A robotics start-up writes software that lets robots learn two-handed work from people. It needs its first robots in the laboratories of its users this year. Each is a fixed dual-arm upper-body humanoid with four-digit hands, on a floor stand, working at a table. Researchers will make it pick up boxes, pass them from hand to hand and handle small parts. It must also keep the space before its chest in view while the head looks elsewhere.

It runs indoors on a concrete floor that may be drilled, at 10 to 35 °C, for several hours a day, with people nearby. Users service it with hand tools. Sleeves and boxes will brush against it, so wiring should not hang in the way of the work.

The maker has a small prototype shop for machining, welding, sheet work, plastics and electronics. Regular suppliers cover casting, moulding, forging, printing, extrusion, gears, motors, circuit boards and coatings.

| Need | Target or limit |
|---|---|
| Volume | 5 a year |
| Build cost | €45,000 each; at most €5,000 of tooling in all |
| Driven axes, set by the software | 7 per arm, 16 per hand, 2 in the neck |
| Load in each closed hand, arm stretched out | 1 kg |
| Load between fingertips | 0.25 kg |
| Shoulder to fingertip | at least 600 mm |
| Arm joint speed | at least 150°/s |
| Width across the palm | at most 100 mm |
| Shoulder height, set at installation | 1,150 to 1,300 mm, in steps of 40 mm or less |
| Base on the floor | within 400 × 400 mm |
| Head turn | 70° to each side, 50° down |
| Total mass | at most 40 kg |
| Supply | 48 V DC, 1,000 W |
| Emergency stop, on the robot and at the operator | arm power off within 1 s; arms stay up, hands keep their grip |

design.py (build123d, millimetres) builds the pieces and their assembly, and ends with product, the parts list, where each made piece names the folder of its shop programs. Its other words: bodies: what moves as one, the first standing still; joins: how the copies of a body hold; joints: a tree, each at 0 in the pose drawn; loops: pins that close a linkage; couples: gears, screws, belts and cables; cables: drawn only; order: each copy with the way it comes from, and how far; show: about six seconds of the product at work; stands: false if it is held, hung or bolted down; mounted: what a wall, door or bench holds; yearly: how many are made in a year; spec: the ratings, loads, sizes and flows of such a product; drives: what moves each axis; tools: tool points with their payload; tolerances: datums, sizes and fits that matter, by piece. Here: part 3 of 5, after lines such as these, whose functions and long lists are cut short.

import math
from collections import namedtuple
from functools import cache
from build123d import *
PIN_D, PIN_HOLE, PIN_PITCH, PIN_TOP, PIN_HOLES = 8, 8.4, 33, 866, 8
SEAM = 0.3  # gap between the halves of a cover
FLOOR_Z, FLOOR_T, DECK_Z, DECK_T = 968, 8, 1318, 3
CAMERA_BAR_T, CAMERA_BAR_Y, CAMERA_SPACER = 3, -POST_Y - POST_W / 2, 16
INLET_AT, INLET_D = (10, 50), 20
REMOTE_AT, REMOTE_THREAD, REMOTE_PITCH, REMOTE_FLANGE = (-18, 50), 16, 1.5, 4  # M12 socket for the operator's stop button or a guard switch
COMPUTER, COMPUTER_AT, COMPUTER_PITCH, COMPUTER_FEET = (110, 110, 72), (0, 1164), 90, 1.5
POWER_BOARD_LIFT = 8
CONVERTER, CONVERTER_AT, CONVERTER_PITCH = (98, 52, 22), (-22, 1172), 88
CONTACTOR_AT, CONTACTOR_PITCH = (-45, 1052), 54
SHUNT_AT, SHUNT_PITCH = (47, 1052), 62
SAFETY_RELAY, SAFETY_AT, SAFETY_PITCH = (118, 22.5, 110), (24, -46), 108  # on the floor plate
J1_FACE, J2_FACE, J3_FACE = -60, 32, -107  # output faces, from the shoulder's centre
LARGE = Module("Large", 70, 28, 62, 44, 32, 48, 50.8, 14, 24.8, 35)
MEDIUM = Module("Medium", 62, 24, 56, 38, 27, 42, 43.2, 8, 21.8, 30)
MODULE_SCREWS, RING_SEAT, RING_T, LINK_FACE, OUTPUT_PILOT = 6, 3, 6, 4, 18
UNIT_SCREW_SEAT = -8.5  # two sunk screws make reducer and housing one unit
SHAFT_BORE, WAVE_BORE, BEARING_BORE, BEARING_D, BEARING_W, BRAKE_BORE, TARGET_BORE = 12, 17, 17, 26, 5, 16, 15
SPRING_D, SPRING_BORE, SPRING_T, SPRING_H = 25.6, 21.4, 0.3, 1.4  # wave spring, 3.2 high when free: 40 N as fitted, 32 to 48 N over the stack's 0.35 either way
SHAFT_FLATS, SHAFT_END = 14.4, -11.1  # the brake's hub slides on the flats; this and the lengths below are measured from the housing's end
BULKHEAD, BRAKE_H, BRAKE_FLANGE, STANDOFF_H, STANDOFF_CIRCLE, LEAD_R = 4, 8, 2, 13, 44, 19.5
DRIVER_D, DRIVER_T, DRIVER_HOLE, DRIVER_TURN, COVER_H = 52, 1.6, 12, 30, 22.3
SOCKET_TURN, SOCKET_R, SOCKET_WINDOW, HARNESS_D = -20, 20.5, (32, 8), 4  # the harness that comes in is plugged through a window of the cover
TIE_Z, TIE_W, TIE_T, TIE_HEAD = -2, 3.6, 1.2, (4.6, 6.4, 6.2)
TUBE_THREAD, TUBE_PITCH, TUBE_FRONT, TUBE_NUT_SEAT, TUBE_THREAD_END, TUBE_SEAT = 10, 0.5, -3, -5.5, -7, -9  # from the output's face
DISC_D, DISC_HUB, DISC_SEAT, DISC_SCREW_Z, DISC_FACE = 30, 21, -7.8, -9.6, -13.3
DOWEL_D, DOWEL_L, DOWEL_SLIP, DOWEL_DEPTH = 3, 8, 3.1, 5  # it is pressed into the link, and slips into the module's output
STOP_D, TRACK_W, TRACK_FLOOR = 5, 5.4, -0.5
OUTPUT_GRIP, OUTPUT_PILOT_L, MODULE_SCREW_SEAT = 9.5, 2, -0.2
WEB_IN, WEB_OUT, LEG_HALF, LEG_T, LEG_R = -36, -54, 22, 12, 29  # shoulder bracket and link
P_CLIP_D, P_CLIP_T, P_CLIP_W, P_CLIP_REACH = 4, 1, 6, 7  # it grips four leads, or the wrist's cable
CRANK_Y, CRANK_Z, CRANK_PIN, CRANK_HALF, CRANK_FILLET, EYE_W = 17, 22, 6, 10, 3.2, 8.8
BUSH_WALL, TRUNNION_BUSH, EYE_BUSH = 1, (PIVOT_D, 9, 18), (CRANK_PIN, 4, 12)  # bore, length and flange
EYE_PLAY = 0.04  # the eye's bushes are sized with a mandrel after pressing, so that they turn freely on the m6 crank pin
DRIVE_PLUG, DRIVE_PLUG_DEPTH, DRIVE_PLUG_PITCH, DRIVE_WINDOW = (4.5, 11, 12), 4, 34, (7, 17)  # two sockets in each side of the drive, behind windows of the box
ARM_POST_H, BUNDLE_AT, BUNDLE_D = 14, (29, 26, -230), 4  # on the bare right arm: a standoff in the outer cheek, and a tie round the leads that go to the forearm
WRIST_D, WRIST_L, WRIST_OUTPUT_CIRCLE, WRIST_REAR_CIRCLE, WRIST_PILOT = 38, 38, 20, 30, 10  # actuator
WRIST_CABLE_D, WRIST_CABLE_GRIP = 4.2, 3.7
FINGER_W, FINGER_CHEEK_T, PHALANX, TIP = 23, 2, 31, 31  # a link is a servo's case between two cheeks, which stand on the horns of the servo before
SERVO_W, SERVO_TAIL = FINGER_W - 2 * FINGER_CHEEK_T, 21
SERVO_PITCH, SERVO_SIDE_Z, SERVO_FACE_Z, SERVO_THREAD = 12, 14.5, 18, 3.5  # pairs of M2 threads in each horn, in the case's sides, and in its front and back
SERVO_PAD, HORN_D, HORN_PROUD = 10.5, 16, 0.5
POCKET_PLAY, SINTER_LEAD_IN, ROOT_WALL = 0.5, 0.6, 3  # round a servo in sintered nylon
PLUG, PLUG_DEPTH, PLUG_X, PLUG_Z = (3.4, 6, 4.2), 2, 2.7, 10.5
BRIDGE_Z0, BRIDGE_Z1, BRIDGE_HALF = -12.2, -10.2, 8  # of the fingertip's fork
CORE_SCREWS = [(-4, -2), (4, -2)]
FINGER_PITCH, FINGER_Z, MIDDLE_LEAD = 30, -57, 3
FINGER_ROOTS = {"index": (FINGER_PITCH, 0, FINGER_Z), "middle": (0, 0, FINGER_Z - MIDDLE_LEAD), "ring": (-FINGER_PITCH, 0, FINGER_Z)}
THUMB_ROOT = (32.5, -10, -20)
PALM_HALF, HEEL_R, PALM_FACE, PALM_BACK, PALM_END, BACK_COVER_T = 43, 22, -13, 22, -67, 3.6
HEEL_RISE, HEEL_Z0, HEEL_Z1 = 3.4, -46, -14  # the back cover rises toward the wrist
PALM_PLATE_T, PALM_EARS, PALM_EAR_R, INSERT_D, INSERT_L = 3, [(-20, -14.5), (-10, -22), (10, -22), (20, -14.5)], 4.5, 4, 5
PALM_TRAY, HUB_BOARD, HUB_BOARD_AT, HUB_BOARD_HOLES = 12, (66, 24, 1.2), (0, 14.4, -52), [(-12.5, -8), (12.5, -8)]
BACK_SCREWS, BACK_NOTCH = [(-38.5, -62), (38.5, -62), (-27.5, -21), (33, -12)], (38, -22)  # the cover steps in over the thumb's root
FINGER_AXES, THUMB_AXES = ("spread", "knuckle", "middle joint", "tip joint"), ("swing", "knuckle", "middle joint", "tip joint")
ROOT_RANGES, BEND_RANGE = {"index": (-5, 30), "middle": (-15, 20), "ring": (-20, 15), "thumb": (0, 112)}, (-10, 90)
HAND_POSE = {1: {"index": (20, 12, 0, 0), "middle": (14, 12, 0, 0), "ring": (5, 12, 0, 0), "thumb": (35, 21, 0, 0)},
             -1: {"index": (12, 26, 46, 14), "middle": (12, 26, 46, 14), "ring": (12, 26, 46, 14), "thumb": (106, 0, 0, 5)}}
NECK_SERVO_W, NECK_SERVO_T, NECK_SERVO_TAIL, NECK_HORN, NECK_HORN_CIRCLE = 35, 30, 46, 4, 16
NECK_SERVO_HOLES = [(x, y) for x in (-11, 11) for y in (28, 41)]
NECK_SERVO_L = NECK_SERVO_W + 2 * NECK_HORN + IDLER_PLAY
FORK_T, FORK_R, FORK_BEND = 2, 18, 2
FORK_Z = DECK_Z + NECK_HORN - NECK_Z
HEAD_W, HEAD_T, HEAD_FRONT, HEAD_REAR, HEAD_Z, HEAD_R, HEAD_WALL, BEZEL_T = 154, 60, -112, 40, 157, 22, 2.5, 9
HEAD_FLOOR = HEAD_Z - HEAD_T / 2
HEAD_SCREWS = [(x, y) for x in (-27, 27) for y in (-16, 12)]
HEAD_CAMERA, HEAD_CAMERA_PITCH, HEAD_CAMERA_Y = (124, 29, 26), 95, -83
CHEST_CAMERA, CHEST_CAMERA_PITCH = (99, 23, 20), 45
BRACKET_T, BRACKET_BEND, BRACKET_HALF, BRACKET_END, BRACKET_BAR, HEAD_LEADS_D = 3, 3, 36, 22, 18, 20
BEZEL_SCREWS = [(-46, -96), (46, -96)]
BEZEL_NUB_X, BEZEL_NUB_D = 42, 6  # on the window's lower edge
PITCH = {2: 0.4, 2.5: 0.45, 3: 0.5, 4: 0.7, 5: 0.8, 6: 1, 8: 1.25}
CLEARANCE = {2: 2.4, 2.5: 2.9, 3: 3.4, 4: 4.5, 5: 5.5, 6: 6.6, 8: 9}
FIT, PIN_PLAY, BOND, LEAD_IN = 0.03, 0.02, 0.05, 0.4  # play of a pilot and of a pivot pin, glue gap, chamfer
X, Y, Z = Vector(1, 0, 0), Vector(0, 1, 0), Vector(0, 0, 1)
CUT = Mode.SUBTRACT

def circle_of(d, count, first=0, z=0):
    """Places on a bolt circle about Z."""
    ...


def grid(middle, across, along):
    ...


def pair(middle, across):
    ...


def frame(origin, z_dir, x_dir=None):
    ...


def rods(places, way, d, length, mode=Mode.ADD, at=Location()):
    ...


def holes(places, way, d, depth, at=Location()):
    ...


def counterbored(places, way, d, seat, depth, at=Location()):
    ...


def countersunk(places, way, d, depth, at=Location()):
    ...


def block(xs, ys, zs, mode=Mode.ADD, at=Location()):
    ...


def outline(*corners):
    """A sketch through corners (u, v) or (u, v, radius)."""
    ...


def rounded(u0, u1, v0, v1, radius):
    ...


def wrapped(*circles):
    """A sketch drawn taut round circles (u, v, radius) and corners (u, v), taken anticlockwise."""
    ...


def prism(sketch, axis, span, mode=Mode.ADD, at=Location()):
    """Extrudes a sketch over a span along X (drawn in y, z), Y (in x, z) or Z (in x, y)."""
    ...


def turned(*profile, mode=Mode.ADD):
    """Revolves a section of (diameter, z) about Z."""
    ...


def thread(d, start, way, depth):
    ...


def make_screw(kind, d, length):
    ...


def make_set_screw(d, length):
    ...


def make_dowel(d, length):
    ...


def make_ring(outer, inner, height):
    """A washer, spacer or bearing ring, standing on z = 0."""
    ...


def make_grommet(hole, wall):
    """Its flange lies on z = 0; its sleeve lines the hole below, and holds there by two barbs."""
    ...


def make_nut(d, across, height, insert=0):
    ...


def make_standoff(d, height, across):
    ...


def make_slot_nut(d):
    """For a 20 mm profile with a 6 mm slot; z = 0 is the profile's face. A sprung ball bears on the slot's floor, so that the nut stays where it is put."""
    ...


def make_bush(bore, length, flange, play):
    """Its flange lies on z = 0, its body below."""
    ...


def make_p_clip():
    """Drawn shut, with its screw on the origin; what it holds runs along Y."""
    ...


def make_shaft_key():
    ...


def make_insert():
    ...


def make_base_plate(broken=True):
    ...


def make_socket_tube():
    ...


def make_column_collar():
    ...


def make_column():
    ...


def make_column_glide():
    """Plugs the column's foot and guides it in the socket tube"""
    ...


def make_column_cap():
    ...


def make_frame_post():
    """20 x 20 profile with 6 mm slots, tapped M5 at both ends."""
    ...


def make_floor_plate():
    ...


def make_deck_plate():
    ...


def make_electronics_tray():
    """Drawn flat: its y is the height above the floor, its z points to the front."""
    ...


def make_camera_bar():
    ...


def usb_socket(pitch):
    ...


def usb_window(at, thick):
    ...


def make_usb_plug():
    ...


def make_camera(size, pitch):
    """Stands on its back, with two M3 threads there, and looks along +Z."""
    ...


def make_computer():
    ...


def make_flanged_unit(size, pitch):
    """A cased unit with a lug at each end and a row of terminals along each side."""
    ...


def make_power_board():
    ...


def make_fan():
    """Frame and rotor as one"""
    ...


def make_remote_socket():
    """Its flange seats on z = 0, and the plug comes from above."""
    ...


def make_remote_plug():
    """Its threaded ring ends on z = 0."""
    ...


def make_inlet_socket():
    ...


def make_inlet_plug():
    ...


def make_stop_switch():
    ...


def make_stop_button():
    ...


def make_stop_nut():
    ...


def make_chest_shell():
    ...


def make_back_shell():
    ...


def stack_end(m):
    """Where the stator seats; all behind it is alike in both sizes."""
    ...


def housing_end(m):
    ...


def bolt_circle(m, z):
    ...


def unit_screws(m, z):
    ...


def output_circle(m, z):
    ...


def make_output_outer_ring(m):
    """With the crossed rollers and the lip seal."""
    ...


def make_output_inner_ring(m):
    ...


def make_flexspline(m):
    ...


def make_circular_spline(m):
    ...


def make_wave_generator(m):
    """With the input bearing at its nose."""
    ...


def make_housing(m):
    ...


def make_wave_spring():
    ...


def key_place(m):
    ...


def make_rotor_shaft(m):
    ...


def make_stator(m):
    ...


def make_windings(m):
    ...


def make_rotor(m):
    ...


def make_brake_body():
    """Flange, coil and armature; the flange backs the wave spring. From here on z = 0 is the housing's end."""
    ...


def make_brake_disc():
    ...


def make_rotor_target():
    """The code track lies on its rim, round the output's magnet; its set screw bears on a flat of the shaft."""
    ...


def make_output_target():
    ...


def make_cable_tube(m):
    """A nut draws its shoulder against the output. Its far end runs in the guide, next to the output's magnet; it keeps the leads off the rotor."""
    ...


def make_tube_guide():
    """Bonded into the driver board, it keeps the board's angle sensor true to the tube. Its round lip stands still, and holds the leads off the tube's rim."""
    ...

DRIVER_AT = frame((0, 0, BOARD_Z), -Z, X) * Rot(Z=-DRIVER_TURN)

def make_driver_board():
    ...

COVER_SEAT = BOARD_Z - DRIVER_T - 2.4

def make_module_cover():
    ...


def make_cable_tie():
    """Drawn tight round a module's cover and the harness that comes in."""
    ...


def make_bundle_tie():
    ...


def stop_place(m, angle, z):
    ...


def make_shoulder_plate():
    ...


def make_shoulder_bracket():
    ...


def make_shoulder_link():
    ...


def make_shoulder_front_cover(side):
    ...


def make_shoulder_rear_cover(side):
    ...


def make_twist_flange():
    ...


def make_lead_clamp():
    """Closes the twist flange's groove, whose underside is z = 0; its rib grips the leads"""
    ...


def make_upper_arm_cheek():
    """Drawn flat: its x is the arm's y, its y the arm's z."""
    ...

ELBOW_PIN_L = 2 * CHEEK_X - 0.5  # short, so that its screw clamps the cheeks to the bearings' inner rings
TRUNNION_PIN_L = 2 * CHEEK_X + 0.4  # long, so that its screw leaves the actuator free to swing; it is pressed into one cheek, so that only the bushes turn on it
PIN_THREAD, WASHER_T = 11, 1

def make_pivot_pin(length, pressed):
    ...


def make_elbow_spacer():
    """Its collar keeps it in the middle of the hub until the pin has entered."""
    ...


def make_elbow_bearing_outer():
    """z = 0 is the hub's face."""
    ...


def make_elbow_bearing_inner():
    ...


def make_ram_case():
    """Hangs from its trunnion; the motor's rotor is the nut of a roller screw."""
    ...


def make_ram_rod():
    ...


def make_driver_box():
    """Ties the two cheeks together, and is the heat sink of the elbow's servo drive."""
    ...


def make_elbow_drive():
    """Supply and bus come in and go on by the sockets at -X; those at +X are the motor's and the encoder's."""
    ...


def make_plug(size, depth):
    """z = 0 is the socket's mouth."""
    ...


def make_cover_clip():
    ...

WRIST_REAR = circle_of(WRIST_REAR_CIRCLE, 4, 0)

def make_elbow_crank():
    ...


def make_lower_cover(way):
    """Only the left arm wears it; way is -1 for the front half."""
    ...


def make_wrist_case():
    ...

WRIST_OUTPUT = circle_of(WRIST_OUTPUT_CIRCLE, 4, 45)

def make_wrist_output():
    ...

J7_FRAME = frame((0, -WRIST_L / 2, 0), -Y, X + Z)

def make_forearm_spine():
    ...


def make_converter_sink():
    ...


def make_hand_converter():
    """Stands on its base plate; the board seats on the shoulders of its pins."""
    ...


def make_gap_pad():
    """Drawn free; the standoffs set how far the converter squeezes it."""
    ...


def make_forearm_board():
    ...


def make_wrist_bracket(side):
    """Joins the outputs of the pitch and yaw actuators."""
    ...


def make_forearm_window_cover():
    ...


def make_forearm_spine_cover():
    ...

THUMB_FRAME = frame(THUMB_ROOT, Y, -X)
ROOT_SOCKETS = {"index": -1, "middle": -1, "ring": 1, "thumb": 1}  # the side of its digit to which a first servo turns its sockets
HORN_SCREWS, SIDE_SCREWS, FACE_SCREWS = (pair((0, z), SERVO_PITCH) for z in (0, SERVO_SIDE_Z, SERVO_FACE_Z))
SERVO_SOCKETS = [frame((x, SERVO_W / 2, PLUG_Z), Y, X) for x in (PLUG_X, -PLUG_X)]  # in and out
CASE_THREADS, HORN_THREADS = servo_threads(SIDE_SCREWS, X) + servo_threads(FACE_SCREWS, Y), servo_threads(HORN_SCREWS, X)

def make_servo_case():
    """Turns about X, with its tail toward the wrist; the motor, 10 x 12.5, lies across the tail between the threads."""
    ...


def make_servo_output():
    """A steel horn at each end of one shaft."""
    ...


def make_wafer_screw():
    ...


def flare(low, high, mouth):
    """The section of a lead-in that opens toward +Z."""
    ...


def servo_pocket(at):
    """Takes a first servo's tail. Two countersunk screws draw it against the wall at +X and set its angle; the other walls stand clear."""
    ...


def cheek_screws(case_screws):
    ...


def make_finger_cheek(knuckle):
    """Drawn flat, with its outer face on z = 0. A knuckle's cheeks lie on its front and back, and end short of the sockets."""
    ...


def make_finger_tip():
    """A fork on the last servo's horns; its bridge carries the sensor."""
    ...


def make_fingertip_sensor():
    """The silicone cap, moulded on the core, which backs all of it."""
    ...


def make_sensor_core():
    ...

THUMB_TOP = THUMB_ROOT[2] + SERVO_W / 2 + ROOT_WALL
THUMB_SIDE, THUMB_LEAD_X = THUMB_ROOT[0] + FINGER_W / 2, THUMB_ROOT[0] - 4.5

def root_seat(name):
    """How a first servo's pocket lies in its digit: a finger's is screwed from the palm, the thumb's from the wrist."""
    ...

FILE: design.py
def palm_outline(cover=False):
    x, z = BACK_NOTCH
    corner = [(THUMB_SIDE, z, 3), (x, z, 2), (x, THUMB_TOP + 3, 8), (20, 8.5)] if cover else [(THUMB_SIDE, THUMB_TOP, 2), (12, THUMB_TOP)]
    with BuildSketch() as plan:
        Circle(HEEL_R)
        add(outline((0, 0), (-20, 8.5), (-PALM_HALF, -36, 20), (-PALM_HALF, PALM_END, 4), (-14, PALM_END, 20), (0, PALM_END - 3, 20), (14, PALM_END, 20), (THUMB_SIDE, PALM_END, 4), *corner))
    return plan.sketch


def palm_plate_outline(play=0):
    with BuildSketch() as plan:
        Circle(WRIST_D / 2 + play)
        add(wrapped(*[(*p, PALM_EAR_R + play) for p in PALM_EARS]))
    return plan.sketch


PALM_PLATE_AT = frame((0, PALM_BACK, 0), -Y, X)
PALM_PLATE_SCREWS = [*(tuple((J7_FRAME * Pos(p)).position)[::2] for p in WRIST_REAR), *PALM_EARS]


def make_palm_plate():
    """Carries the hand on the yaw actuator, so that no screw bears on nylon; drawn flat, with its outer face on z = 0"""
    with BuildPart() as plate:
        prism(palm_plate_outline(), "Z", (0, PALM_PLATE_T))
        countersunk(PALM_PLATE_SCREWS, Z, 3, PALM_PLATE_T)
        prism(wrapped((0, -11.5, 4.5), (0, -30, 4.5)), "Z", (0, PALM_PLATE_T), CUT)  # the actuator's lead
    return plate.part


def make_palm(side):
    board_x, board_y, board_z = HUB_BOARD_AT
    seats, plate = [(board_x + u, board_y, board_z - v) for u, v in HUB_BOARD_HOLES], PALM_BACK - PALM_PLATE_T
    with BuildPart() as palm:
        prism(palm_outline(), "Y", (PALM_FACE, PALM_BACK))
        rods([(0, PALM_FACE, 0)], -Y, 2 * HEEL_R - 1, 4)
        for x, _, z in FINGER_ROOTS.values():  # the knuckles swing here
            block((x - FINGER_PITCH / 2, x + FINGER_PITCH / 2), (PALM_FACE, PALM_TRAY), (-90, z + SERVO_PAD), CUT)
        block((-PALM_HALF - 2, THUMB_SIDE + 2), (PALM_FACE, PALM_TRAY), (-90, FINGER_Z), CUT)
        prism(outline((THUMB_ROOT[0] - PALM_TRAY, THUMB_ROOT[1] + SERVO_PAD), (THUMB_ROOT[0] - PALM_TRAY, -8), (14, -20), (50, -20), (50, THUMB_ROOT[1] + SERVO_PAD)), "Z",
              (THUMB_ROOT[2] - FINGER_W / 2 - 1.2, THUMB_TOP + 0.4), CUT)  # and the thumb here
        prism(outline((-10.5, THUMB_TOP + 0.4), (-20, THUMB_TOP + 0.4), (-20, -16.5)), "X", (12, HEEL_R), CUT)  # the heel's wall ends blunt there
        prism(outline((-40.5, -40), (-34.5, -27), (22, -27), (24, -19), (30, -19), (35, -24.5), (41.5, -24.5), (41.5, -57), (34, -57), (34, -64.8), (-34, -64.8), (-34, -57), (-40.5, -57)), "Y",
              (PALM_TRAY + 1.4, PALM_BACK), CUT)  # room for the board
        rods(seats, -Y, 5, 1.2)
        block((-30, 30), (PALM_TRAY + 1, board_y), (-64.8, -63.2))
        holes(seats, -Y, 1.75, 7)
        holes([(0, -20, 0)], Y, WRIST_D + 0.3, 20 + WRIST_L / 2)
        prism(palm_plate_outline(0.2), "Y", (plate, PALM_BACK), CUT)
        block((-13, 13), (plate, PALM_BACK), (-28, -20), CUT)
        holes([(x, plate, z) for x, z in PALM_EARS], -Y, INSERT_D, INSERT_L + 2)
        for name, root in FINGER_ROOTS.items():
            servo_pocket(Pos(root) * root_seat(name))
        servo_pocket(THUMB_FRAME * root_seat("thumb"))
        for x in (-FINGER_PITCH / 2, FINGER_PITCH / 2):  # the first servos go in with their leads plugged; these ways pass the plugs, and lead up to the board
            block((x - 6, x + 6), (-5.5, 7.5), (FINGER_Z, -30), CUT)
            block((x - 4, x + 4), (0, PALM_BACK), (-38, -30), CUT)
        prism(outline((12, -30), (THUMB_ROOT[0], -30), (THUMB_ROOT[0], THUMB_ROOT[2] + 5), (15, THUMB_ROOT[2] + 5), (12, THUMB_ROOT[2] + 2)), "Y", (PALM_FACE, 7.5), CUT)
        block((THUMB_LEAD_X - 1.5, THUMB_LEAD_X + 1.5), (PALM_BACK - 5, PALM_BACK), (-20, THUMB_TOP), CUT)  # the thumb's onward lead
        holes([(x, PALM_BACK, z) for x, z in BACK_SCREWS], -Y, 1.75, 7)
        if side < 0:
            mirror(about=Plane.YZ, mode=Mode.REPLACE)
    return palm.part


def make_hand_back_cover(side):
    low, high = PALM_BACK + BACK_COVER_T, PALM_BACK + BACK_COVER_T + HEEL_RISE
    with BuildPart() as cover:
        prism(palm_outline(cover=True), "Y", (PALM_BACK, high + 1))
        prism(outline((low, -80), (low, HEEL_Z0, 60), (high, HEEL_Z1, 60), (high, 30), (40, 30), (40, -80)), "X", (-60, 60), CUT)
        back = [face for face in cover.faces() if face.normal_at().Y > 0.9]
        fillet([edge for face in back for edge in face.edges() if sum(edge in other.edges() for other in back) == 1], 2)
        counterbored([(x, high, z) for x, z in BACK_SCREWS], -Y, 2, HEEL_RISE + 2, high - PALM_BACK)
        roof, half = PALM_BACK + WRIST_CABLE_D + 0.4, WRIST_CABLE_D / 2 + 0.4  # the wrist's cable comes in by a flared mouth, and a rib clamps it on the palm plate
        prism(outline((PALM_BACK, 30), (PALM_BACK, -42), (roof, -20, 15), (roof, -6), (PALM_BACK + WRIST_CABLE_GRIP, -4), (PALM_BACK + WRIST_CABLE_GRIP, 0), (roof, 2), (roof, 30)), "X", (-half, half), CUT)
        prism(outline((-half, 2), (half, 2), (half, 9, 13), (half + 15, 24), (-half - 15, 24), (-half, 9, 13)), "Y", (PALM_BACK, roof), CUT)
        if side < 0:
            mirror(about=Plane.YZ, mode=Mode.REPLACE)
    return cover.part


def make_hand_board():
    length, width, thick = HUB_BOARD
    with BuildPart() as board:
        block((-length / 2, length / 2), (-width / 2, width / 2), (0, thick))
        holes(HUB_BOARD_HOLES, Z, 2.4, thick)
    return board.part


# ================================================================ neck and head
NECK_HORN_HOLES = circle_of(NECK_HORN_CIRCLE, 4, 45)


def make_neck_servo_case():
    """Its tail points along +Y."""
    half = NECK_SERVO_T / 2
    with BuildPart() as case:
        prism(wrapped((0, 0, half), (half - 2, NECK_SERVO_TAIL - 2, 2), (2 - half, NECK_SERVO_TAIL - 2, 2)), "Z", (-NECK_HORN - NECK_SERVO_W, -NECK_HORN))
        holes([(0, 0, 0)], -Z, 10.06, NECK_SERVO_L)
        holes(NECK_SERVO_HOLES, -Z, 2.5, NECK_SERVO_L)
    return case.part


def make_neck_servo_output():
    with BuildPart() as output:
        low = NECK_HORN - NECK_SERVO_L - 0.05
        turned((0, 0), (21, 0), (22, -0.5), (22, 0.05 - NECK_HORN), (10, 0.05 - NECK_HORN), (10, low), (22, low), (22, 0.5 - NECK_SERVO_L), (21, -NECK_SERVO_L), (0, -NECK_SERVO_L))
        holes(NECK_HORN_HOLES, -Z, 2.5, NECK_SERVO_L)
    return output.part


def make_neck_fork():
    inner, outer = NECK_SERVO_L / 2, NECK_SERVO_L / 2 + FORK_T
    with BuildPart() as part:
        prism(outline((-outer, FORK_R), (-outer, FORK_Z, FORK_BEND + FORK_T), (outer, FORK_Z, FORK_BEND + FORK_T), (outer, FORK_R),
                      (inner, FORK_R), (inner, FORK_Z + FORK_T, FORK_BEND), (-inner, FORK_Z + FORK_T, FORK_BEND), (-inner, FORK_R)), "Y", (-FORK_R, FORK_R))
        prism(wrapped((0, 0, FORK_R), (-FORK_R, FORK_Z - 1), (FORK_R, FORK_Z - 1)), "X", (-outer - 1, outer + 1), Mode.INTERSECT)
        holes([(x, y, FORK_Z) for x, y, _ in NECK_HORN_HOLES], Z, CLEARANCE[2.5], FORK_T)
        holes([(-outer, y, z) for y, z, _ in NECK_HORN_HOLES], X, CLEARANCE[2.5], 2 * outer)
    return part.part


NECK_POCKET = NECK_SERVO_L / 2 - NECK_HORN  # the servo is screwed against the wall on its horn's side, and stands clear of the other
NECK_HALF, NECK_FLANGE, NECK_FOOT = NECK_POCKET + 2.5, 4, 21


def make_neck():
    deep = (NECK_SERVO_T + POCKET_PLAY) / 2
    with BuildPart() as neck:
        prism(outline((-18, NECK_FOOT), (18, NECK_FOOT), (24, 48, 20), (24, HEAD_FLOOR), (-28, HEAD_FLOOR), (-28, 48, 20)), "X", (-NECK_HALF, NECK_HALF))
        fillet(neck.edges().filter_by(Axis.Z), 2)
        prism(rounded(-33, 33, -28, 24, 5), "Z", (HEAD_FLOOR - NECK_FLANGE, HEAD_FLOOR))
        block((-NECK_POCKET, NECK_POCKET), (-deep, deep), (0, NECK_SERVO_TAIL), CUT)
        prism(flare(-NECK_POCKET, NECK_POCKET, -NECK_FOOT), "Y", (-deep, deep), CUT, Rot(X=180))
        prism(flare(-deep, deep, -NECK_FOOT), "X", (-NECK_POCKET, NECK_POCKET), CUT, Rot(X=180))
        prism(rounded(-NECK_SERVO_W / 2, NECK_SERVO_W / 2, -25, 21, 2), "Z", (NECK_SERVO_TAIL + 8, HEAD_FLOOR), CUT)
        holes([(0, 0, NECK_SERVO_TAIL)], Z, 12, 8)  # the servo's lead
        holes([(0, 15, 66)], Y, 14, 12)  # leads from the torso
        holes([(0, y, z) for y, z in NECK_SERVO_HOLES], X, CLEARANCE[2.5], NECK_HALF)
        holes([(*p, HEAD_FLOOR) for p in HEAD_SCREWS], -Z, CLEARANCE[3], NECK_FLANGE)
    return neck.part


def head_section(inset):
    return rounded(inset - HEAD_W / 2, HEAD_W / 2 - inset, HEAD_FLOOR + inset, HEAD_FLOOR + HEAD_T - inset, HEAD_R - inset)


def make_head_hood():
    mouth = HEAD_FRONT + BEZEL_T + 2 * SEAM
    with BuildPart() as hood:
        with BuildPart(mode=Mode.PRIVATE) as room:
            prism(head_section(HEAD_WALL), "Y", (mouth - 1, HEAD_REAR - HEAD_WALL))
            fillet(room.edges().group_by(Axis.Y)[-1], 14 - HEAD_WALL)
        prism(head_section(0), "Y", (mouth, HEAD_REAR))
        fillet(hood.edges().group_by(Axis.Y)[-1], 14)
        add(room.part, mode=CUT)
        holes([(*p, HEAD_FLOOR) for p in HEAD_SCREWS + BEZEL_SCREWS], Z, CLEARANCE[3], HEAD_WALL)
        holes([(0, 0, HEAD_FLOOR)], Z, HEAD_LEADS_D, HEAD_WALL)
        with BuildSketch(Plane.XY.offset(HEAD_FLOOR)):  # vents
            with Locations((-46, -40), (46, -40)), GridLocations(1, 8, 1, 6):
                SlotOverall(14, 3)
        extrude(amount=HEAD_WALL, mode=CUT)
    return hood.part


def make_head_bezel():
    back, floor = HEAD_FRONT + BEZEL_T, HEAD_FLOOR + HEAD_WALL
    with BuildPart() as bezel:
        prism(head_section(0), "Y", (HEAD_FRONT, back))
        fillet(bezel.edges().group_by(Axis.Y)[0], 2)
        prism(head_section(HEAD_WALL + 0.3), "Y", (back, back + 4))
        prism(head_section(HEAD_WALL + 2), "Y", (HEAD_FRONT + HEAD_WALL, back + 4), CUT)
        for x, y in BEZEL_SCREWS:
            block((x - 4.5, x + 4.5), (back + 1, y + 4.5), (floor, floor + 8))
        holes([(*p, floor) for p in BEZEL_SCREWS], Z, 2.3, 8)
        with BuildSketch(Plane.XZ.offset(-HEAD_FRONT)):
            with Locations((0, HEAD_Z)):
                SlotOverall(HEAD_CAMERA[0] - 4, HEAD_CAMERA[1] - 2)
            with Locations((BEZEL_NUB_X, HEAD_Z - HEAD_CAMERA[1] / 2 + 0.5)):
                Circle(BEZEL_NUB_D / 2, mode=CUT)
        extrude(amount=-HEAD_WALL, mode=CUT)
    return bezel.part


BRACKET_TOP, BRACKET_WING = HEAD_Z + BRACKET_BAR / 2, HEAD_CAMERA_PITCH / 2 + 7


def make_camera_bracket():
    floor, face = HEAD_FLOOR + HEAD_WALL, HEAD_CAMERA_Y
    with BuildPart() as bracket:
        prism(outline((face, BRACKET_TOP), (face, floor, BRACKET_BEND + BRACKET_T), (BRACKET_END, floor), (BRACKET_END, floor + BRACKET_T),
                      (face + BRACKET_T, floor + BRACKET_T, BRACKET_BEND), (face + BRACKET_T, BRACKET_TOP)), "X", (-BRACKET_HALF, BRACKET_HALF))
        block((-BRACKET_WING, BRACKET_WING), (face, face + BRACKET_T), (BRACKET_TOP - BRACKET_BAR, BRACKET_TOP))
        holes([(x, face, z) for x, z in pair((0, HEAD_Z), HEAD_CAMERA_PITCH)], Y, CLEARANCE[3], BRACKET_T)
        usb_window(frame((usb_socket(HEAD_CAMERA_PITCH), face, HEAD_Z), Y, X), BRACKET_T)
        holes([(*p, floor) for p in HEAD_SCREWS], Z, 3, BRACKET_T)  # M3
        holes([(0, 0, floor)], Z, HEAD_LEADS_D, BRACKET_T)
    return bracket.part


# ================================================================ pieces: name: (function, its arguments, entry in product)
WHITE, BLACK, GREY = "#e4e0da paint", "#17181b plastic", "#a9a8ad paint"
BLUE_ANODISED, NAVY_ANODISED, BLACK_ANODISED = "#2549a8 anodised aluminium", "#16224e anodised aluminium", "#1b1c1f anodised aluminium"
ALUMINIUM, STRONG, SHEET, STEEL, STAINLESS = "aluminium 6061-T6", "aluminium 7075-T6", "aluminium 5052-H32", "mild steel S235", "stainless steel 303"
PIECES = {}


def made(name, material, finish, maker, *sizes, **entry):
    PIECES[name] = (maker, sizes, {"folder": name.lower().replace(" ", "_").replace("-", "_"), "material": material, "finish": finish, **entry})


def bought(name, sold_as, maker, *sizes, **entry):
    PIECES[name] = (maker, sizes, {"bought": sold_as, **entry})


def threads(d, places, way, depth):
    return [thread(d, (*p, 0)[:3], way, depth) for p in places]


made("Base plate", STEEL, GREY, make_base_plate)
made("Socket tube", STEEL, GREY, make_socket_tube)
made("Column collar", ALUMINIUM, BLUE_ANODISED, make_column_collar)
made("Column", STEEL, GREY, make_column)
made("Column glide", "acetal (POM)", BLACK, make_column_glide)
made("Column cap", ALUMINIUM, GREY, make_column_cap)
made("Frame post", "aluminium 6063-T6", "aluminium", make_frame_post)
made("Floor plate", ALUMINIUM, "aluminium", make_floor_plate)
made("Deck plate", SHEET, "aluminium", make_deck_plate)
made("Electronics tray", SHEET, "aluminium", make_electronics_tray)
made("Camera bar", SHEET, "aluminium", make_camera_bar)
made("Power board", "FR4", "green", make_power_board)
made("Chest shell", "PA12", WHITE, make_chest_shell)
made("Back shell", "PA12", WHITE, make_back_shell)
made("Driver board", "FR4", "green", make_driver_board)
made("Module cover", "PA12", BLACK, make_module_cover)
made("Tube guide", "phenolic laminate", "brown plastic", make_tube_guide)
made("Shoulder plate", ALUMINIUM, BLACK_ANODISED, make_shoulder_plate)
made("Shoulder bracket", STRONG, BLACK_ANODISED, make_shoulder_bracket)
made("Shoulder link", STRONG, BLACK_ANODISED, make_shoulder_link)
made("Twist flange", ALUMINIUM, NAVY_ANODISED, make_twist_flange)
made("Lead clamp", "PA12", BLACK, make_lead_clamp)
made("Upper-arm cheek", ALUMINIUM, NAVY_ANODISED, make_upper_arm_cheek)
made("Pivot pin", STAINLESS, "stainless steel", make_pivot_pin, ELBOW_PIN_L, False)
made("Trunnion pin", STAINLESS, "stainless steel", make_pivot_pin, TRUNNION_PIN_L, True)
made("Elbow spacer", STAINLESS, "stainless steel", make_elbow_spacer)
made("Driver box", ALUMINIUM, BLUE_ANODISED, make_driver_box)

made("Cover clip", SHEET, "aluminium", make_cover_clip)
made("Elbow crank", ALUMINIUM, BLACK_ANODISED, make_elbow_crank)
made("Upper-arm front cover", "PA12", WHITE, make_lower_cover, -1)
made("Upper-arm rear cover", "PA12", WHITE, make_lower_cover, 1)
made("Forearm spine", ALUMINIUM, BLACK_ANODISED, make_forearm_spine)
made("Converter sink", ALUMINIUM, BLUE_ANODISED, make_converter_sink)
made("Forearm board", "FR4", "black", make_forearm_board)
made("Forearm window cover", "PA12", WHITE, make_forearm_window_cover, inside=BLACK)
made("Forearm spine cover", "PA12", WHITE, make_forearm_spine_cover, inside=BLACK)
made("Finger knuckle cheek", ALUMINIUM, BLACK_ANODISED, make_finger_cheek, True)
made("Finger link cheek", ALUMINIUM, BLACK_ANODISED, make_finger_cheek, False)
made("Finger tip", ALUMINIUM, BLACK_ANODISED, make_finger_tip)
made("Palm plate", ALUMINIUM, "aluminium", make_palm_plate)
made("Hand board", "FR4", "green", make_hand_board)
made("Neck fork", SHEET, BLACK_ANODISED, make_neck_fork)
made("Neck", "PA12", BLACK, make_neck)
made("Head hood", "PA12", WHITE, make_head_hood)
made("Head bezel", "PA12", WHITE, make_head_bezel)
made("Camera bracket", SHEET, "aluminium", make_camera_bracket)
SIDES = {1: "Left", -1: "Right"}
for side, hand in SIDES.items():
    made(f"{hand} shoulder front cover", "PA12", WHITE, make_shoulder_front_cover, side)
    made(f"{hand} shoulder rear cover", "PA12", WHITE, make_shoulder_rear_cover, side)
    made(f"{hand} wrist bracket", STRONG, BLACK_ANODISED, make_wrist_bracket, side)
    made(f"{hand} palm", "PA12", BLACK, make_palm, side)
    made(f"{hand} hand back cover", "PA12", WHITE, make_hand_back_cover, side)

for m, size, rated, torque, kilo in ((LARGE, 20, 28, 0.42, 1.0), (MEDIUM, 17, 16, 0.25, 0.7)):
    reducer = f"strain wave reducer, flat unit {size}, 100 to 1, {rated} N m, with crossed roller bearing and keyed input"
    motor = f"frameless torque motor 50 x {m.stack}, bore 26, {torque} N m, 48 V, with Hall sensors and thermistor"
    made(f"{m.name} housing", ALUMINIUM, BLACK_ANODISED, make_housing, m)
    made(f"{m.name} rotor shaft", STAINLESS, "stainless steel", make_rotor_shaft, m)
    made(f"{m.name} cable tube", "stainless steel 304", "stainless steel", make_cable_tube, m,
         threads=[{"male": True, "d": TUBE_THREAD, "pitch": TUBE_PITCH, "from": [0, 0, TUBE_FRONT], "to": [0, 0, TUBE_THREAD_END]}])
    bought(f"{m.name} crossed roller outer ring", reducer, make_output_outer_ring, m, material="bearing steel", finish="blackened steel", grams=150 * kilo)
    bought(f"{m.name} crossed roller inner ring", reducer, make_output_inner_ring, m, material="bearing steel", finish="bright steel", grams=110 * kilo, threads=threads(4, output_circle(m, 0), -Z, 8))
    bought(f"{m.name} flexspline", reducer, make_flexspline, m, material="alloy steel", finish="bright steel", grams=25 * kilo)
    bought(f"{m.name} circular spline", reducer, make_circular_spline, m, material="ductile iron", finish="blackened steel", grams=240 * kilo)
    bought(f"{m.name} wave generator", reducer, make_wave_generator, m, material="bearing steel", finish="bright steel", grams=110 * kilo)
    bought(f"{m.name} motor stator", motor, make_stator, m, material="laminated silicon steel", finish="steel", grams=5 * m.stack)
    bought(f"{m.name} motor windings", motor, make_windings, m, material="copper, potted", finish="copper", grams=15 + 2 * m.stack)
    bought(f"{m.name} motor rotor", motor, make_rotor, m, material="steel ring with neodymium magnets", finish="nickel", grams=2.7 * (m.stack + 4))

BRAKE = "spring-applied brake 0.3 N m, flat, 48 V 4 W, with a sliding hub for two flats"
RAM = "roller screw linear actuator 36 x 82, stroke 52, 1000 N, 2500 N peak, 48 V 90 W, with brake and absolute encoder"
WRIST_ACTUATOR = "brushless servo actuator 38 x 38 with strain wave gear 100 to 1, 4 N m, 48 V, CAN, torque-off input that shorts the windings, absolute encoder, crossed roller bearing and flying leads with plugs"
FINGER_SERVO = "brushless micro servo 30.5 x 19 x 19, steel gears 700 to 1, 0.3 N m, 0.7 N m peak, 24 V, CAN, magnetic encoder, two horns"
NECK_SERVO = "bus servo 61 x 30 x 35, steel gears 200 to 1, 4 N m peak, 12 V, absolute encoder"
STOP_SWITCH = "emergency stop mushroom switch for a 16 mm hole, latching, two NC contacts 5 A"
ELBOW_BEARING = "flanged ball bearing F6900 2RS, 10 x 22 x 6, wide inner ring"
FINGERTIP = "force sensor on an aluminium core in a silicone cap, 20 N, 24 V, CAN"
bought("Rotor bearing outer ring", "BEARING 6803", make_ring, BEARING_D, 20.4, BEARING_W)
bought("Rotor bearing inner ring", "BEARING 6803", make_ring, 19.9, BEARING_BORE, BEARING_W)
bought("Brake coil", BRAKE, make_brake_body, material="steel", finish="zinc steel", grams=52)
bought("Brake disc", BRAKE, make_brake_disc, material="steel", finish="dark grey steel", grams=9)
bought("Rotor wave spring", "wave spring washer for bearing 6000, 25.6 x 21.4 x 0.3, 40 N", make_wave_spring, material="spring steel", finish="bright steel", grams=0.365, flexible=True)
bought("Rotor encoder ring", "reflective optical code disc 30 x 15, 1024 lines and index, on a set-screw hub", make_rotor_target, material="aluminium", finish="aluminium", grams=3.3,
       threads=[thread(2, (TARGET_BORE / 2, 0, DISC_SCREW_Z), X, (DISC_HUB - TARGET_BORE) / 2)])
bought("Output encoder ring", "absolute magnetic encoder ring 14 x 10 x 2.5, diametral", make_output_target, material="neodymium", finish="nickel", grams=1.4)
bought("Tube nut, thread lock", "panel nut M10x0.5", make_nut, TUBE_THREAD, 12, 2, material="brass", finish="nickel", grams=0.8,
       threads=[{"male": False, "d": TUBE_THREAD, "pitch": TUBE_PITCH, "from": [0, 0, 0], "to": [0, 0, 2]}])
bought("Shaft key", "parallel key DIN6885 A 2 x 2 x 8, steel C45", make_shaft_key, material="steel C45", finish="bright steel", grams=0.24)
bought("Elbow actuator case", RAM, make_ram_case, material="aluminium", finish=BLACK_ANODISED, grams=390)
bought("Elbow actuator rod", RAM, make_ram_rod, material="steel", finish="bright steel", grams=55)
bought("Elbow servo drive", "servo drive 48 V 10 A, CAN, with torque-off input, brake output and looped-through auxiliary supply", make_elbow_drive, material="aluminium", finish="dark green plastic", grams=28)
bought("Drive plug", "keyed latching plug, 6 poles, 6 A", make_plug, DRIVE_PLUG, DRIVE_PLUG_DEPTH, material="PA6", finish=BLACK, grams=0.9)
bought("Encoder plug", "keyed latching plug, 8 poles, 1 A", make_plug, DRIVE_PLUG, DRIVE_PLUG_DEPTH, material="PA6", finish="#e6dcb8 plastic", grams=0.7)
bought("P-clip", "nylon P-clip for a 4 mm cable, 6 wide, hole 3.2", make_p_clip, material="pa66", finish=BLACK, grams=0.2, flexible=True)
bought("Elbow bearing outer ring", ELBOW_BEARING, make_elbow_bearing_outer, material="bearing steel", finish="bright steel", grams=7)
bought("Elbow bearing inner ring", ELBOW_BEARING, make_elbow_bearing_inner, material="bearing steel", finish="bright steel", grams=4)
for name, (bore, length, flange), play, grams in (("Trunnion bush", TRUNNION_BUSH, FIT, 3.4), ("Rod eye bush", EYE_BUSH, EYE_PLAY, 1.1)):
    bought(name, f"flanged composite bush {bore} x {bore + 2 * BUSH_WALL} x {length}, flange {flange}", make_bush, bore, length, flange, play,
           material="mild steel strip with sintered bronze and PTFE lining", finish="tin-plated steel", grams=grams)
bought("Wrist actuator case", WRIST_ACTUATOR, make_wrist_case, material="aluminium", finish=BLACK_ANODISED, grams=150, threads=threads(3, [(x, y, -WRIST_L) for x, y, _ in WRIST_REAR], Z, 7))
bought("Wrist actuator output", WRIST_ACTUATOR, make_wrist_output, material="steel", finish="bright steel", grams=45, threads=threads(3, WRIST_OUTPUT, -Z, 7))
bought("Hand converter", "DC converter 48 V to 24 V, 75 W, sixteenth brick with base plate", make_hand_converter, material="aluminium", finish=BLACK, grams=26)
bought("Thermal pad", "self-adhesive thermal gap pad 32 x 22 x 1, 3 W/m K", make_gap_pad, material="silicone", finish="grey rubber", grams=2)
bought("Finger servo case", FINGER_SERVO, make_servo_case, material="aluminium", finish=BLACK_ANODISED, grams=27, threads=[thread(2, *hole, SERVO_THREAD) for hole in CASE_THREADS])
bought("Finger servo output", FINGER_SERVO, make_servo_output, material="steel", finish="blackened steel", grams=10,
       threads=[thread(2, (-SERVO_W / 2, 0, 0), X, SERVO_W), *(thread(2, *hole, SERVO_THREAD) for hole in HORN_THREADS)])
bought("Finger servo plug", "keyed plug, 4 poles, 1 mm pitch", make_plug, PLUG, PLUG_DEPTH, material="PA6", finish="white plastic", grams=0.1)
bought("Fingertip plug", "keyed plug, 4 poles, 1 mm pitch, black", make_plug, PLUG, PLUG_DEPTH, material="PA6", finish=BLACK, grams=0.1)
bought("Fingertip sensor", FINGERTIP, make_fingertip_sensor, material="silicone", finish="#232225 rubber", grams=2.7)
bought("Fingertip sensor core", FINGERTIP, make_sensor_core, material="aluminium", finish=BLACK_ANODISED, grams=4, threads=threads(2, [(*p, BRIDGE_Z0) for p in CORE_SCREWS], -Z, SERVO_THREAD))
bought("Palm insert", f"INSERT M3x{INSERT_L}", make_insert, finish="brass")
bought("Knuckle screw", "wafer head screw M2x8, stainless", make_wafer_screw, material="stainless steel", finish="bright steel", grams=0.4,
       threads=[{"male": True, "d": 2, "pitch": PITCH[2], "from": [0, 0, 0], "to": [0, 0, -8]}])
bought("Neck servo case", NECK_SERVO, make_neck_servo_case, material="aluminium", finish=BLACK, grams=105, threads=threads(2.5, [(*p, -NECK_HORN) for p in NECK_SERVO_HOLES], -Z, NECK_SERVO_W))
bought("Neck servo horn", NECK_SERVO, make_neck_servo_output, material="steel", finish="blackened steel", grams=20,
       threads=threads(2.5, NECK_HORN_HOLES, -Z, 3.9) + threads(2.5, [(x, y, -NECK_SERVO_L) for x, y, _ in NECK_HORN_HOLES], Z, 3.9))
bought("Head camera", "stereo depth camera 124 x 29 x 26, USB, 5 V 3 W", make_camera, HEAD_CAMERA, HEAD_CAMERA_PITCH, material="aluminium", finish="#101114 plastic", grams=116,
       threads=threads(3, pair((0, 0), HEAD_CAMERA_PITCH), Z, 5))
bought("Chest camera", "stereo depth camera 99 x 23 x 20, USB, 5 V 2 W", make_camera, CHEST_CAMERA, CHEST_CAMERA_PITCH, material="aluminium", finish="#101114 plastic", grams=72,
       threads=threads(3, pair((0, 0), CHEST_CAMERA_PITCH), Z, 5))
bought("AI computer", "AI computer 110 x 110 x 72 with fan and CAN, 12 V 60 W", make_computer, material="aluminium", finish="dark grey plastic", grams=880,
       threads=threads(3, grid((0, 0), COMPUTER_PITCH, COMPUTER_PITCH), Z, 7))
bought("Logic converter", "DC converter 48 V to 12 V, 120 W", make_flanged_unit, CONVERTER, CONVERTER_PITCH, material="aluminium", finish="aluminium", grams=230)
bought("Safety contactor", "safety contactor, two guided poles and a mirror contact, 30 A, coil 48 V 2 W", make_flanged_unit, (64, 44, 26), CONTACTOR_PITCH, material="PA6", finish="yellow plastic", grams=160)
bought("Safety relay", "safety relay 48 V 3 W, two channels with cross-fault detection, monitored start, status output, guided contacts 2 A: two instant and two delayed by 0.5 s",
       make_flanged_unit, SAFETY_RELAY, SAFETY_PITCH, material="PC", finish="yellow plastic", grams=240)
bought("Braking shunt", "shunt regulator 52 V with 50 W resistor", make_flanged_unit, (72, 44, 20), SHUNT_PITCH, material="aluminium", finish="brass", grams=110)
bought("Fan", "axial fan 50 x 15 with ball bearings, 12 V 1.5 W, 21 m3/h", make_fan, material="PBT", finish=BLACK, grams=31)
bought("Remote stop socket", "circular connector M12 A, 5 pins, panel, front mount, 60 V, 4 A", make_remote_socket, material="brass, nickel plated", finish="nickel", grams=21,
       threads=[{"male": True, "d": REMOTE_THREAD, "pitch": REMOTE_PITCH, "from": [0, 0, -15], "to": [0, 0, 0]}, {"male": False, "d": 12, "pitch": 1, "from": [0, 0, -5], "to": [0, 0, REMOTE_FLANGE]}])
bought("Remote stop plug", "circular cable plug M12 A, 5 pins, straight, 60 V, 4 A", make_remote_plug, material="brass, nickel plated", finish=BLACK, grams=23,
       threads=[{"male": True, "d": 12, "pitch": 1, "from": [0, 0, 0], "to": [0, 0, 8.5]}])
bought("Supply socket", "circular panel socket 20 mm, 48 V 25 A and Ethernet", make_inlet_socket, material="zinc", finish="nickel", grams=22,
       threads=[{"male": True, "d": INLET_D, "pitch": 1, "from": [0, 0, -12], "to": [0, 0, FLOOR_T]}])
bought("Supply socket nut", "panel nut M20x1", make_nut, INLET_D, 23, 3, material="brass", finish="nickel", grams=4, threads=[{"male": False, "d": INLET_D, "pitch": 1, "from": [0, 0, 0], "to": [0, 0, 3]}])
bought("Supply plug", "circular cable plug 20 mm with cord grip, 48 V 25 A and Ethernet", make_inlet_plug, material="zinc", finish="nickel", grams=34,
       threads=[{"male": False, "d": INLET_D, "pitch": 1, "from": [0, 0, -12], "to": [0, 0, -5]}])
bought("Emergency stop button", STOP_SWITCH, make_stop_button, material="PA6", finish="red plastic", grams=6)
bought("Emergency stop switch", STOP_SWITCH, make_stop_switch, material="PA6", finish="yellow plastic", grams=9,
       threads=[{"male": True, "d": 16, "pitch": 1, "from": [0, 0, -10], "to": [0, 0, 0]}])
bought("Emergency stop nut", "panel nut M16x1", make_stop_nut, material="PA6", finish="grey plastic", grams=1.5, threads=[{"male": False, "d": 16, "pitch": 1, "from": [0, 0, -7], "to": [0, 0, -3]}])
bought("Lock nut M8", "ISO7040 M8", make_nut, PIN_D, 13, 6.8, 2.4)
for name, d, length, grams in (("Stop pin", STOP_D, LINK_FACE + LEG_T, 2.5), ("Long stop pin", STOP_D, WEB_IN - J1_FACE, 3.7), ("Crank pin", CRANK_PIN, 2 * CRANK_HALF, 4.4)):
    bought(name, f"hardened dowel pin {d} m6 x {length}, steel, ISO 8734", make_dowel, d, length, material="hardened steel, 60 HRC", finish="ground steel", grams=grams)
bought("Dowel", f"ISO2338 {DOWEL_D}x{DOWEL_L}", make_dowel, DOWEL_D, DOWEL_L)
bought("Cable tie", "cable tie 3.6 x 300, nylon, 180 N", make_cable_tie, material="pa66", finish=BLACK, grams=1.4, flexible=True)
bought("Bundle tie", "cable tie 2.5 x 100, nylon, 80 N", make_bundle_tie, material="pa66", finish="white plastic", grams=0.2, flexible=True)
bought("Arm standoff", f"male-female hexagon standoff M3 x {ARM_POST_H} + 6, steel", make_standoff, 3, ARM_POST_H, 5.5, material="steel", finish="blackened steel", grams=2.8,
       threads=[thread(3, (0, 0, ARM_POST_H), -Z, 6), {**thread(3, (0, 0, 0), -Z, 6), "male": True}])
bought("Camera plug", "moulded end of a USB-C camera lead, 5 Gbit/s", make_usb_plug, material="PVC", finish=BLACK, grams=3)
bought("Washer M5", "large or penny washer ISO7093 M5, 15 x 1, zinc steel", make_ring, 15, 5.3, WASHER_T, material="steel", finish="zinc steel", grams=1.2)
bought("Camera spacer", "aluminium spacer 3.2 x 6 x 16", make_ring, 6, 3.2, CAMERA_SPACER, material="aluminium", finish="aluminium", grams=0.9)
for d, height, across in ((2.5, STANDOFF_H, 5), (3, POWER_BOARD_LIFT, 5.5)):
    bought(f"Standoff M{d}", f"male-female hexagon standoff M{d} x {height} + 6, brass", make_standoff, d, height, across, material="brass", finish="brass", grams=2,
           threads=[thread(d, (0, 0, height), -Z, 6), {**thread(d, (0, 0, 0), -Z, 6), "male": True}])
for d in (4, 5):
    bought(f"Slot nut M{d}", f"T-slot nut M{d} with sprung ball, for 20 mm profile with 6 mm slots, steel", make_slot_nut, d, material="steel", finish="zinc steel", grams=3, threads=[thread(d, (0, 0, -0.6), -Z, 4.6)])

SCREW_NAMES = {"ISO4762": "Cap screw", "ISO7380": "Button screw", "ISO10642": "Countersunk screw", "TAPPING": "Tapping screw"}

# ================================================================ places, bodies, joints and the order of assembly
WORLD = Location()
PLACES, BODIES, FRAMES, MODULE_ENDS = {}, {"torso": []}, {"torso": WORLD}, {}
JOINS, JOINTS, COUPLES, LOOPS, DRIVES, TOOLS, ORDER = [], [], [], [], [], [], []


def point(at, local=(0, 0, 0)):
    return [round(v, 3) for v in (at * Pos(*local)).position]


def heading(at, local):
    return [round(v, 6) for v in (at * Pos(*local)).position - at.position]


def place(piece, body, at):
    PLACES.setdefault(piece, []).append(at)
    copy = f"{piece}-{len(PLACES[piece])}"
    BODIES.setdefault(body, []).append(copy)
    return copy


def put(steps, names, at=WORLD, way=None, travel=0):
    """One step of the assembly: the copies come from the way given, in the frame at."""
    steps.append({"put": list(names), **({"from": heading(at, way), "travel": travel} if way else {})})
    return names[0]


def fit(steps, piece, body, at, way=None, travel=0):
    return put(steps, [place(piece, body, at)], at, way, travel)


def group(steps, name, inner, at, way, travel):
    steps.append({"group": name, "steps": inner})
    put(steps, ["@" + name], at, way, travel)


def screws(steps, kind, d, length, body, at, places, way, lock="thread lock"):
    """Screws whose heads seat on the places and look along way."""
    size = f"{'' if kind == 'TAPPING' else 'M'}{d}x{length}"
    name = f"{SCREW_NAMES[kind]} {size}" + (f", {lock}" if kind != "TAPPING" else "")
    bought(name, f"{kind} {size}", make_screw, kind, d, length, finish="blackened steel" if kind in ("ISO4762", "ISO10642") or d > 5 else "stainless steel")
    put(steps, [place(name, body, at * frame(p, way)) for p in places], at, way, length + 2)


def set_screw(steps, d, length, place_at, way, body="torso", at=WORLD):
    name = f"Set screw M{d}x{length}, thread lock"
    bought(name, f"ISO4026 M{d}x{length}", make_set_screw, d, length, finish="blackened steel")
    fit(steps, name, body, at * frame(place_at, way), Z, length + 2)


def camera(steps, name, body, at, pitch):
    unit = fit(steps, name, body, at, Z, 10)
    JOINS.append([fit(steps, "Camera plug", body, at * Pos(usb_socket(pitch), 0), -Z, 32), unit, "press"])  # the socket's springs hold it


def grommet(steps, plate, hole, wall, body, at):
    name = f"Grommet {hole}x{wall:g}"
    bought(name, f"barbed push-in cable grommet for a {hole} mm hole, {wall:g} long", make_grommet, hole, wall, material="TPE", finish="black rubber", grams=0.3)
    JOINS.append([fit(steps, name, body, at, Z, wall + 3), plate, "press"])


def plug(steps, name, body, at, unit):
    JOINS.append([fit(steps, name, body, at, Z, 8), unit, "press"])  # its latch is drawn as a tight fit


def p_clip(steps, body, at, d):
    fit(steps, "P-clip", body, at, Z, 8)
    screws(steps, "ISO7380", d, 6, body, at, [(0, 0, 2 * P_CLIP_T)], Z)


def hinge(name, on, moves, at, axis, travel=None, pose=0):
    JOINTS.append({"name": name, "type": "hinge", "on": on, "moves": moves, "at": point(at), "axis": heading(at, axis), **({"range": [v - pose for v in travel]} if travel else {})})


def drive(joint, by, rated, peak, speed, brake=False):
    DRIVES.append({"joint": joint, "by": by, "rated": rated, "peak": peak, "speed": speed, "brake": brake})


def module(m, joint, fixed, moving, seat, output, axis):
    """The steps that build one joint module; no press acts through a bearing. Its output lies at output, and axis is 1 if the joint counts about its +Z."""
    steps, rotor, end, stator = [], f"{joint} rotor", seat * Pos(0, 0, housing_end(m)), seat * Pos(0, 0, stack_end(m))
    housing = fit(steps, f"{m.name} housing", fixed, seat)
    stack = put(steps, [place(f"{m.name} motor {part}", fixed, stator) for part in ("stator", "windings")], seat, Z, 35)
    put(steps, [place("Brake coil", fixed, end), place("Brake disc", rotor, end)], seat, -Z, 15)
    put(steps, [place("Standoff M2.5", fixed, end * frame(p, -Z)) for p in circle_of(STANDOFF_CIRCLE, 3, 60, -BRAKE_FLANGE)], seat, -Z, 10)
    fit(steps, "Rotor wave spring", fixed, end, Z, 35)  # through the bearing it holds the shaft's collar against the wave generator, which alone locates the rotor
    spindle = []
    shaft = fit(spindle, f"{m.name} rotor shaft", rotor, seat)
    magnets = fit(spindle, f"{m.name} motor rotor", rotor, stator, -Z, 45)
    bearing = [place(f"Rotor bearing {part} ring", body, end * Pos(0, 0, SPRING_H)) for part, body in (("outer", fixed), ("inner", rotor))]
    put(spindle, bearing, seat, -Z, 20)
    fit(spindle, "Shaft key", rotor, seat * frame(key_place(m), X, Z), Z, 10)
    group(steps, f"{joint} spindle", spindle, seat, Z, 50)
    unit = [place(f"{m.name} {part}", body, at) for part, body, at in (("circular spline", fixed, seat), ("crossed roller outer ring", fixed, seat), ("crossed roller inner ring", moving, output),
                                                                      ("flexspline", moving, output), ("wave generator", rotor, seat))]
    put(steps, unit, seat, Z, 20)
    screws(steps, "ISO4762", 2.5, m.screw - 10, fixed, seat, unit_screws(m, UNIT_SCREW_SEAT), Z)
    fit(steps, "Rotor encoder ring", rotor, end, -Z, 12)
    set_screw(steps, 2, 3, (SHAFT_FLATS / 2 + 3, 0, DISC_SCREW_Z), X, rotor, end)
    inner = []
    tube = fit(inner, f"{m.name} cable tube", moving, output)
    absolute = fit(inner, "Output encoder ring", moving, end, -Z, 12)
    group(steps, f"{joint} tube", inner, seat, -Z, 85)
    fit(steps, "Tube nut, thread lock", moving, output * Pos(0, 0, TUBE_NUT_SEAT), Z, 10)
    inner = []
    board = fit(inner, "Driver board", fixed, end * DRIVER_AT)
    guide = fit(inner, "Tube guide", fixed, end * DRIVER_AT * Pos(0, 0, DRIVER_T), Z, 6)
    group(steps, f"{joint} board", inner, seat, -Z, 10)  # motor, Hall sensors and brake are plugged in as it comes; the tube centres it before its screws are drawn
    cover = fit(steps, "Module cover", fixed, end, -Z, 28)  # over the onward harness, which has been fed through the tube and plugged
    screws(steps, "ISO4762", 2.5, 8, fixed, end, circle_of(STANDOFF_CIRCLE, 3, 60, COVER_SEAT), -Z)
    JOINS.extend([[bearing[1], shaft, "press"], [stack, housing, "glue"], [magnets, shaft, "glue"], [absolute, tube, "glue"], [guide, board, "glue"]])
    MODULE_ENDS[joint] = (fixed, end, cover)
    hinge(rotor, fixed, rotor, seat, Z * axis)
    COUPLES.append({"follows": rotor, "drive": joint, "ratio": -100, "between": [unit[4], unit[3]], "unit": True})
    drive(joint, [stack, magnets], *((25, 50) if m is LARGE else (12, 30)), 180, brake=True)
    return steps


def plug_in(joint):
    """Once a module is in the arm, the harness that comes in is plugged through the cover's window, and tied."""
    body, end, cover = MODULE_ENDS[joint]
    tie = place("Cable tie", body, end * Rot(Z=SOCKET_TURN) * Pos(0, 0, TIE_Z))
    ORDER.append({"put": [tie], "in_place": "tied"})
    JOINS.append([tie, cover, "tie"])


def bolt_in(steps, m, fixed, seat):
    screws(steps, "ISO4762", 3, m.screw, fixed, seat, bolt_circle(m, MODULE_SCREW_SEAT), Z)


def hub_pins(steps, pin, m, body, link, output, angle):
    """The bare link lies with its back on the anvil: the dowel is pressed to the floor of its hole, and the stop pin through until it meets the anvil."""
    JOINS.append([fit(steps, "Dowel", body, output * Pos(m.output_circle / 2, 0, -DOWEL_L / 2), -Z, 12), link, "press"])
    JOINS.append([fit(steps, pin, body, output * Pos(stop_place(m, angle, 0)), -Z, 26), link, "press"])
    return link


def wrist_actuator(steps, joint, fixed, moving, seat, output, way, travel):
    unit = [place("Wrist actuator case", fixed, seat), place("Wrist actuator output", moving, output)]
    put(steps, unit, seat, way, travel)
    drive(joint, unit, 4, 10, 240)


def servo_plugs(steps, body, at, case, last=False):
    for socket, name in zip(SERVO_SOCKETS, ("Finger servo plug", "Fingertip plug" if last else "Finger servo plug")):
        plug(steps, name, body, at * socket, case)


# 0.8 mN m lasting and 1.9 at the peak, through 700 to 1 at 55 %. The 1 kg payload lies in the closed hand: three fingers hook 20 N at 45 from their knuckles, twice its weight.
# A pinch between pads, 85 from the thumb's knuckle, is 3.5 N and 8 N at the peak: at a friction of 0.8 it holds 0.3 kg with the same margin.
FINGER_DRIVE = (0.3, 0.7, 108)


def digit(side, name, palm, base):
    """The steps that build a finger or the thumb, from its first servo to its tip."""
    label, pose, thumb = f"{SIDES[side].lower()} {name}", HAND_POSE[side][name], name == "thumb"
    joints = [f"{label} {axis}" for axis in (THUMB_AXES if thumb else FINGER_AXES)]
    bodies = [f"{label} {'' if thumb else 'finger '}{link}" for link in ("base", "proximal", "middle", "tip")]
    at, steps, root = base * Rot(Y=side * (90 - pose[0]) if thumb else -side * pose[0]), [], Rot(Z=-90 * side * ROOT_SOCKETS[name])
    unit = [place("Finger servo case", palm, base * root), place("Finger servo output", bodies[0], at * root)]
    put(steps, unit)
    servo_plugs(steps, palm, base * root, unit[0])
    hinge(joints[0], palm, bodies[0], base, Y * -side, ROOT_RANGES[name], pose[0])
    if not thumb:  # a finger leans all the way only when its neighbours have made way
        low, high = ROOT_RANGES[name]
        JOINTS[-1]["after"] = {f"{SIDES[side].lower()} {other} spread": (high if x > FINGER_ROOTS[name][0] else low) - HAND_POSE[side][other][0]
                               for other, (x, _, _) in FINGER_ROOTS.items() if other != name}
    drive(joints[0], unit, *FINGER_DRIVE)
    for k, (piece, across, case_screws) in enumerate((("Finger knuckle cheek", Y, FACE_SCREWS), *[("Finger link cheek", X, SIDE_SCREWS)] * 2)):
        FRAMES[bodies[k]], axle = at, at * Pos(0, 0, -PHALANX)
        bent = axle * Rot(X=-pose[k + 1])
        unit = [place("Finger servo case", bodies[k], axle), place("Finger servo output", bodies[k + 1], bent)]
        for way in (across, -across):
            seat = at * frame(way * FINGER_W / 2, -way, way.cross(Z))
            fit(steps, piece, bodies[k], seat, -Z, 6)
            if way == across:
                put(steps, unit, axle, -Z, 15)
            screws(steps, "ISO10642", 2, 5, bodies[k], seat, cheek_screws(case_screws), -Z)
        if k == 0:
            fit(steps, "Knuckle screw", bodies[0], at * frame((0, -FINGER_W / 2, 0), -Y), Z, 10)
        servo_plugs(steps, bodies[k], axle, unit[0], last=k == 2)
        hinge(joints[k + 1], bodies[k], bodies[k + 1], axle, -X, BEND_RANGE, pose[k + 1])
        drive(joints[k + 1], unit, *FINGER_DRIVE)
        at = bent
    FRAMES[bodies[3]], inner = at, []
    fit(inner, "Finger tip", bodies[3], at)
    put(inner, [place(part, bodies[3], at) for part in ("Fingertip sensor core", "Fingertip sensor")], at, -Z, 12)
    screws(inner, "ISO10642", 2, 5, bodies[3], at, [(*p, BRIDGE_Z1) for p in CORE_SCREWS], Z)
    group(steps, f"{label} tip", inner, at, -Z, 22)
    for way in (1, -1):
        screws(steps, "ISO10642", 2, 5, bodies[3], at, [(way * FINGER_W / 2, *p) for p in HORN_SCREWS], X * way)
    return steps
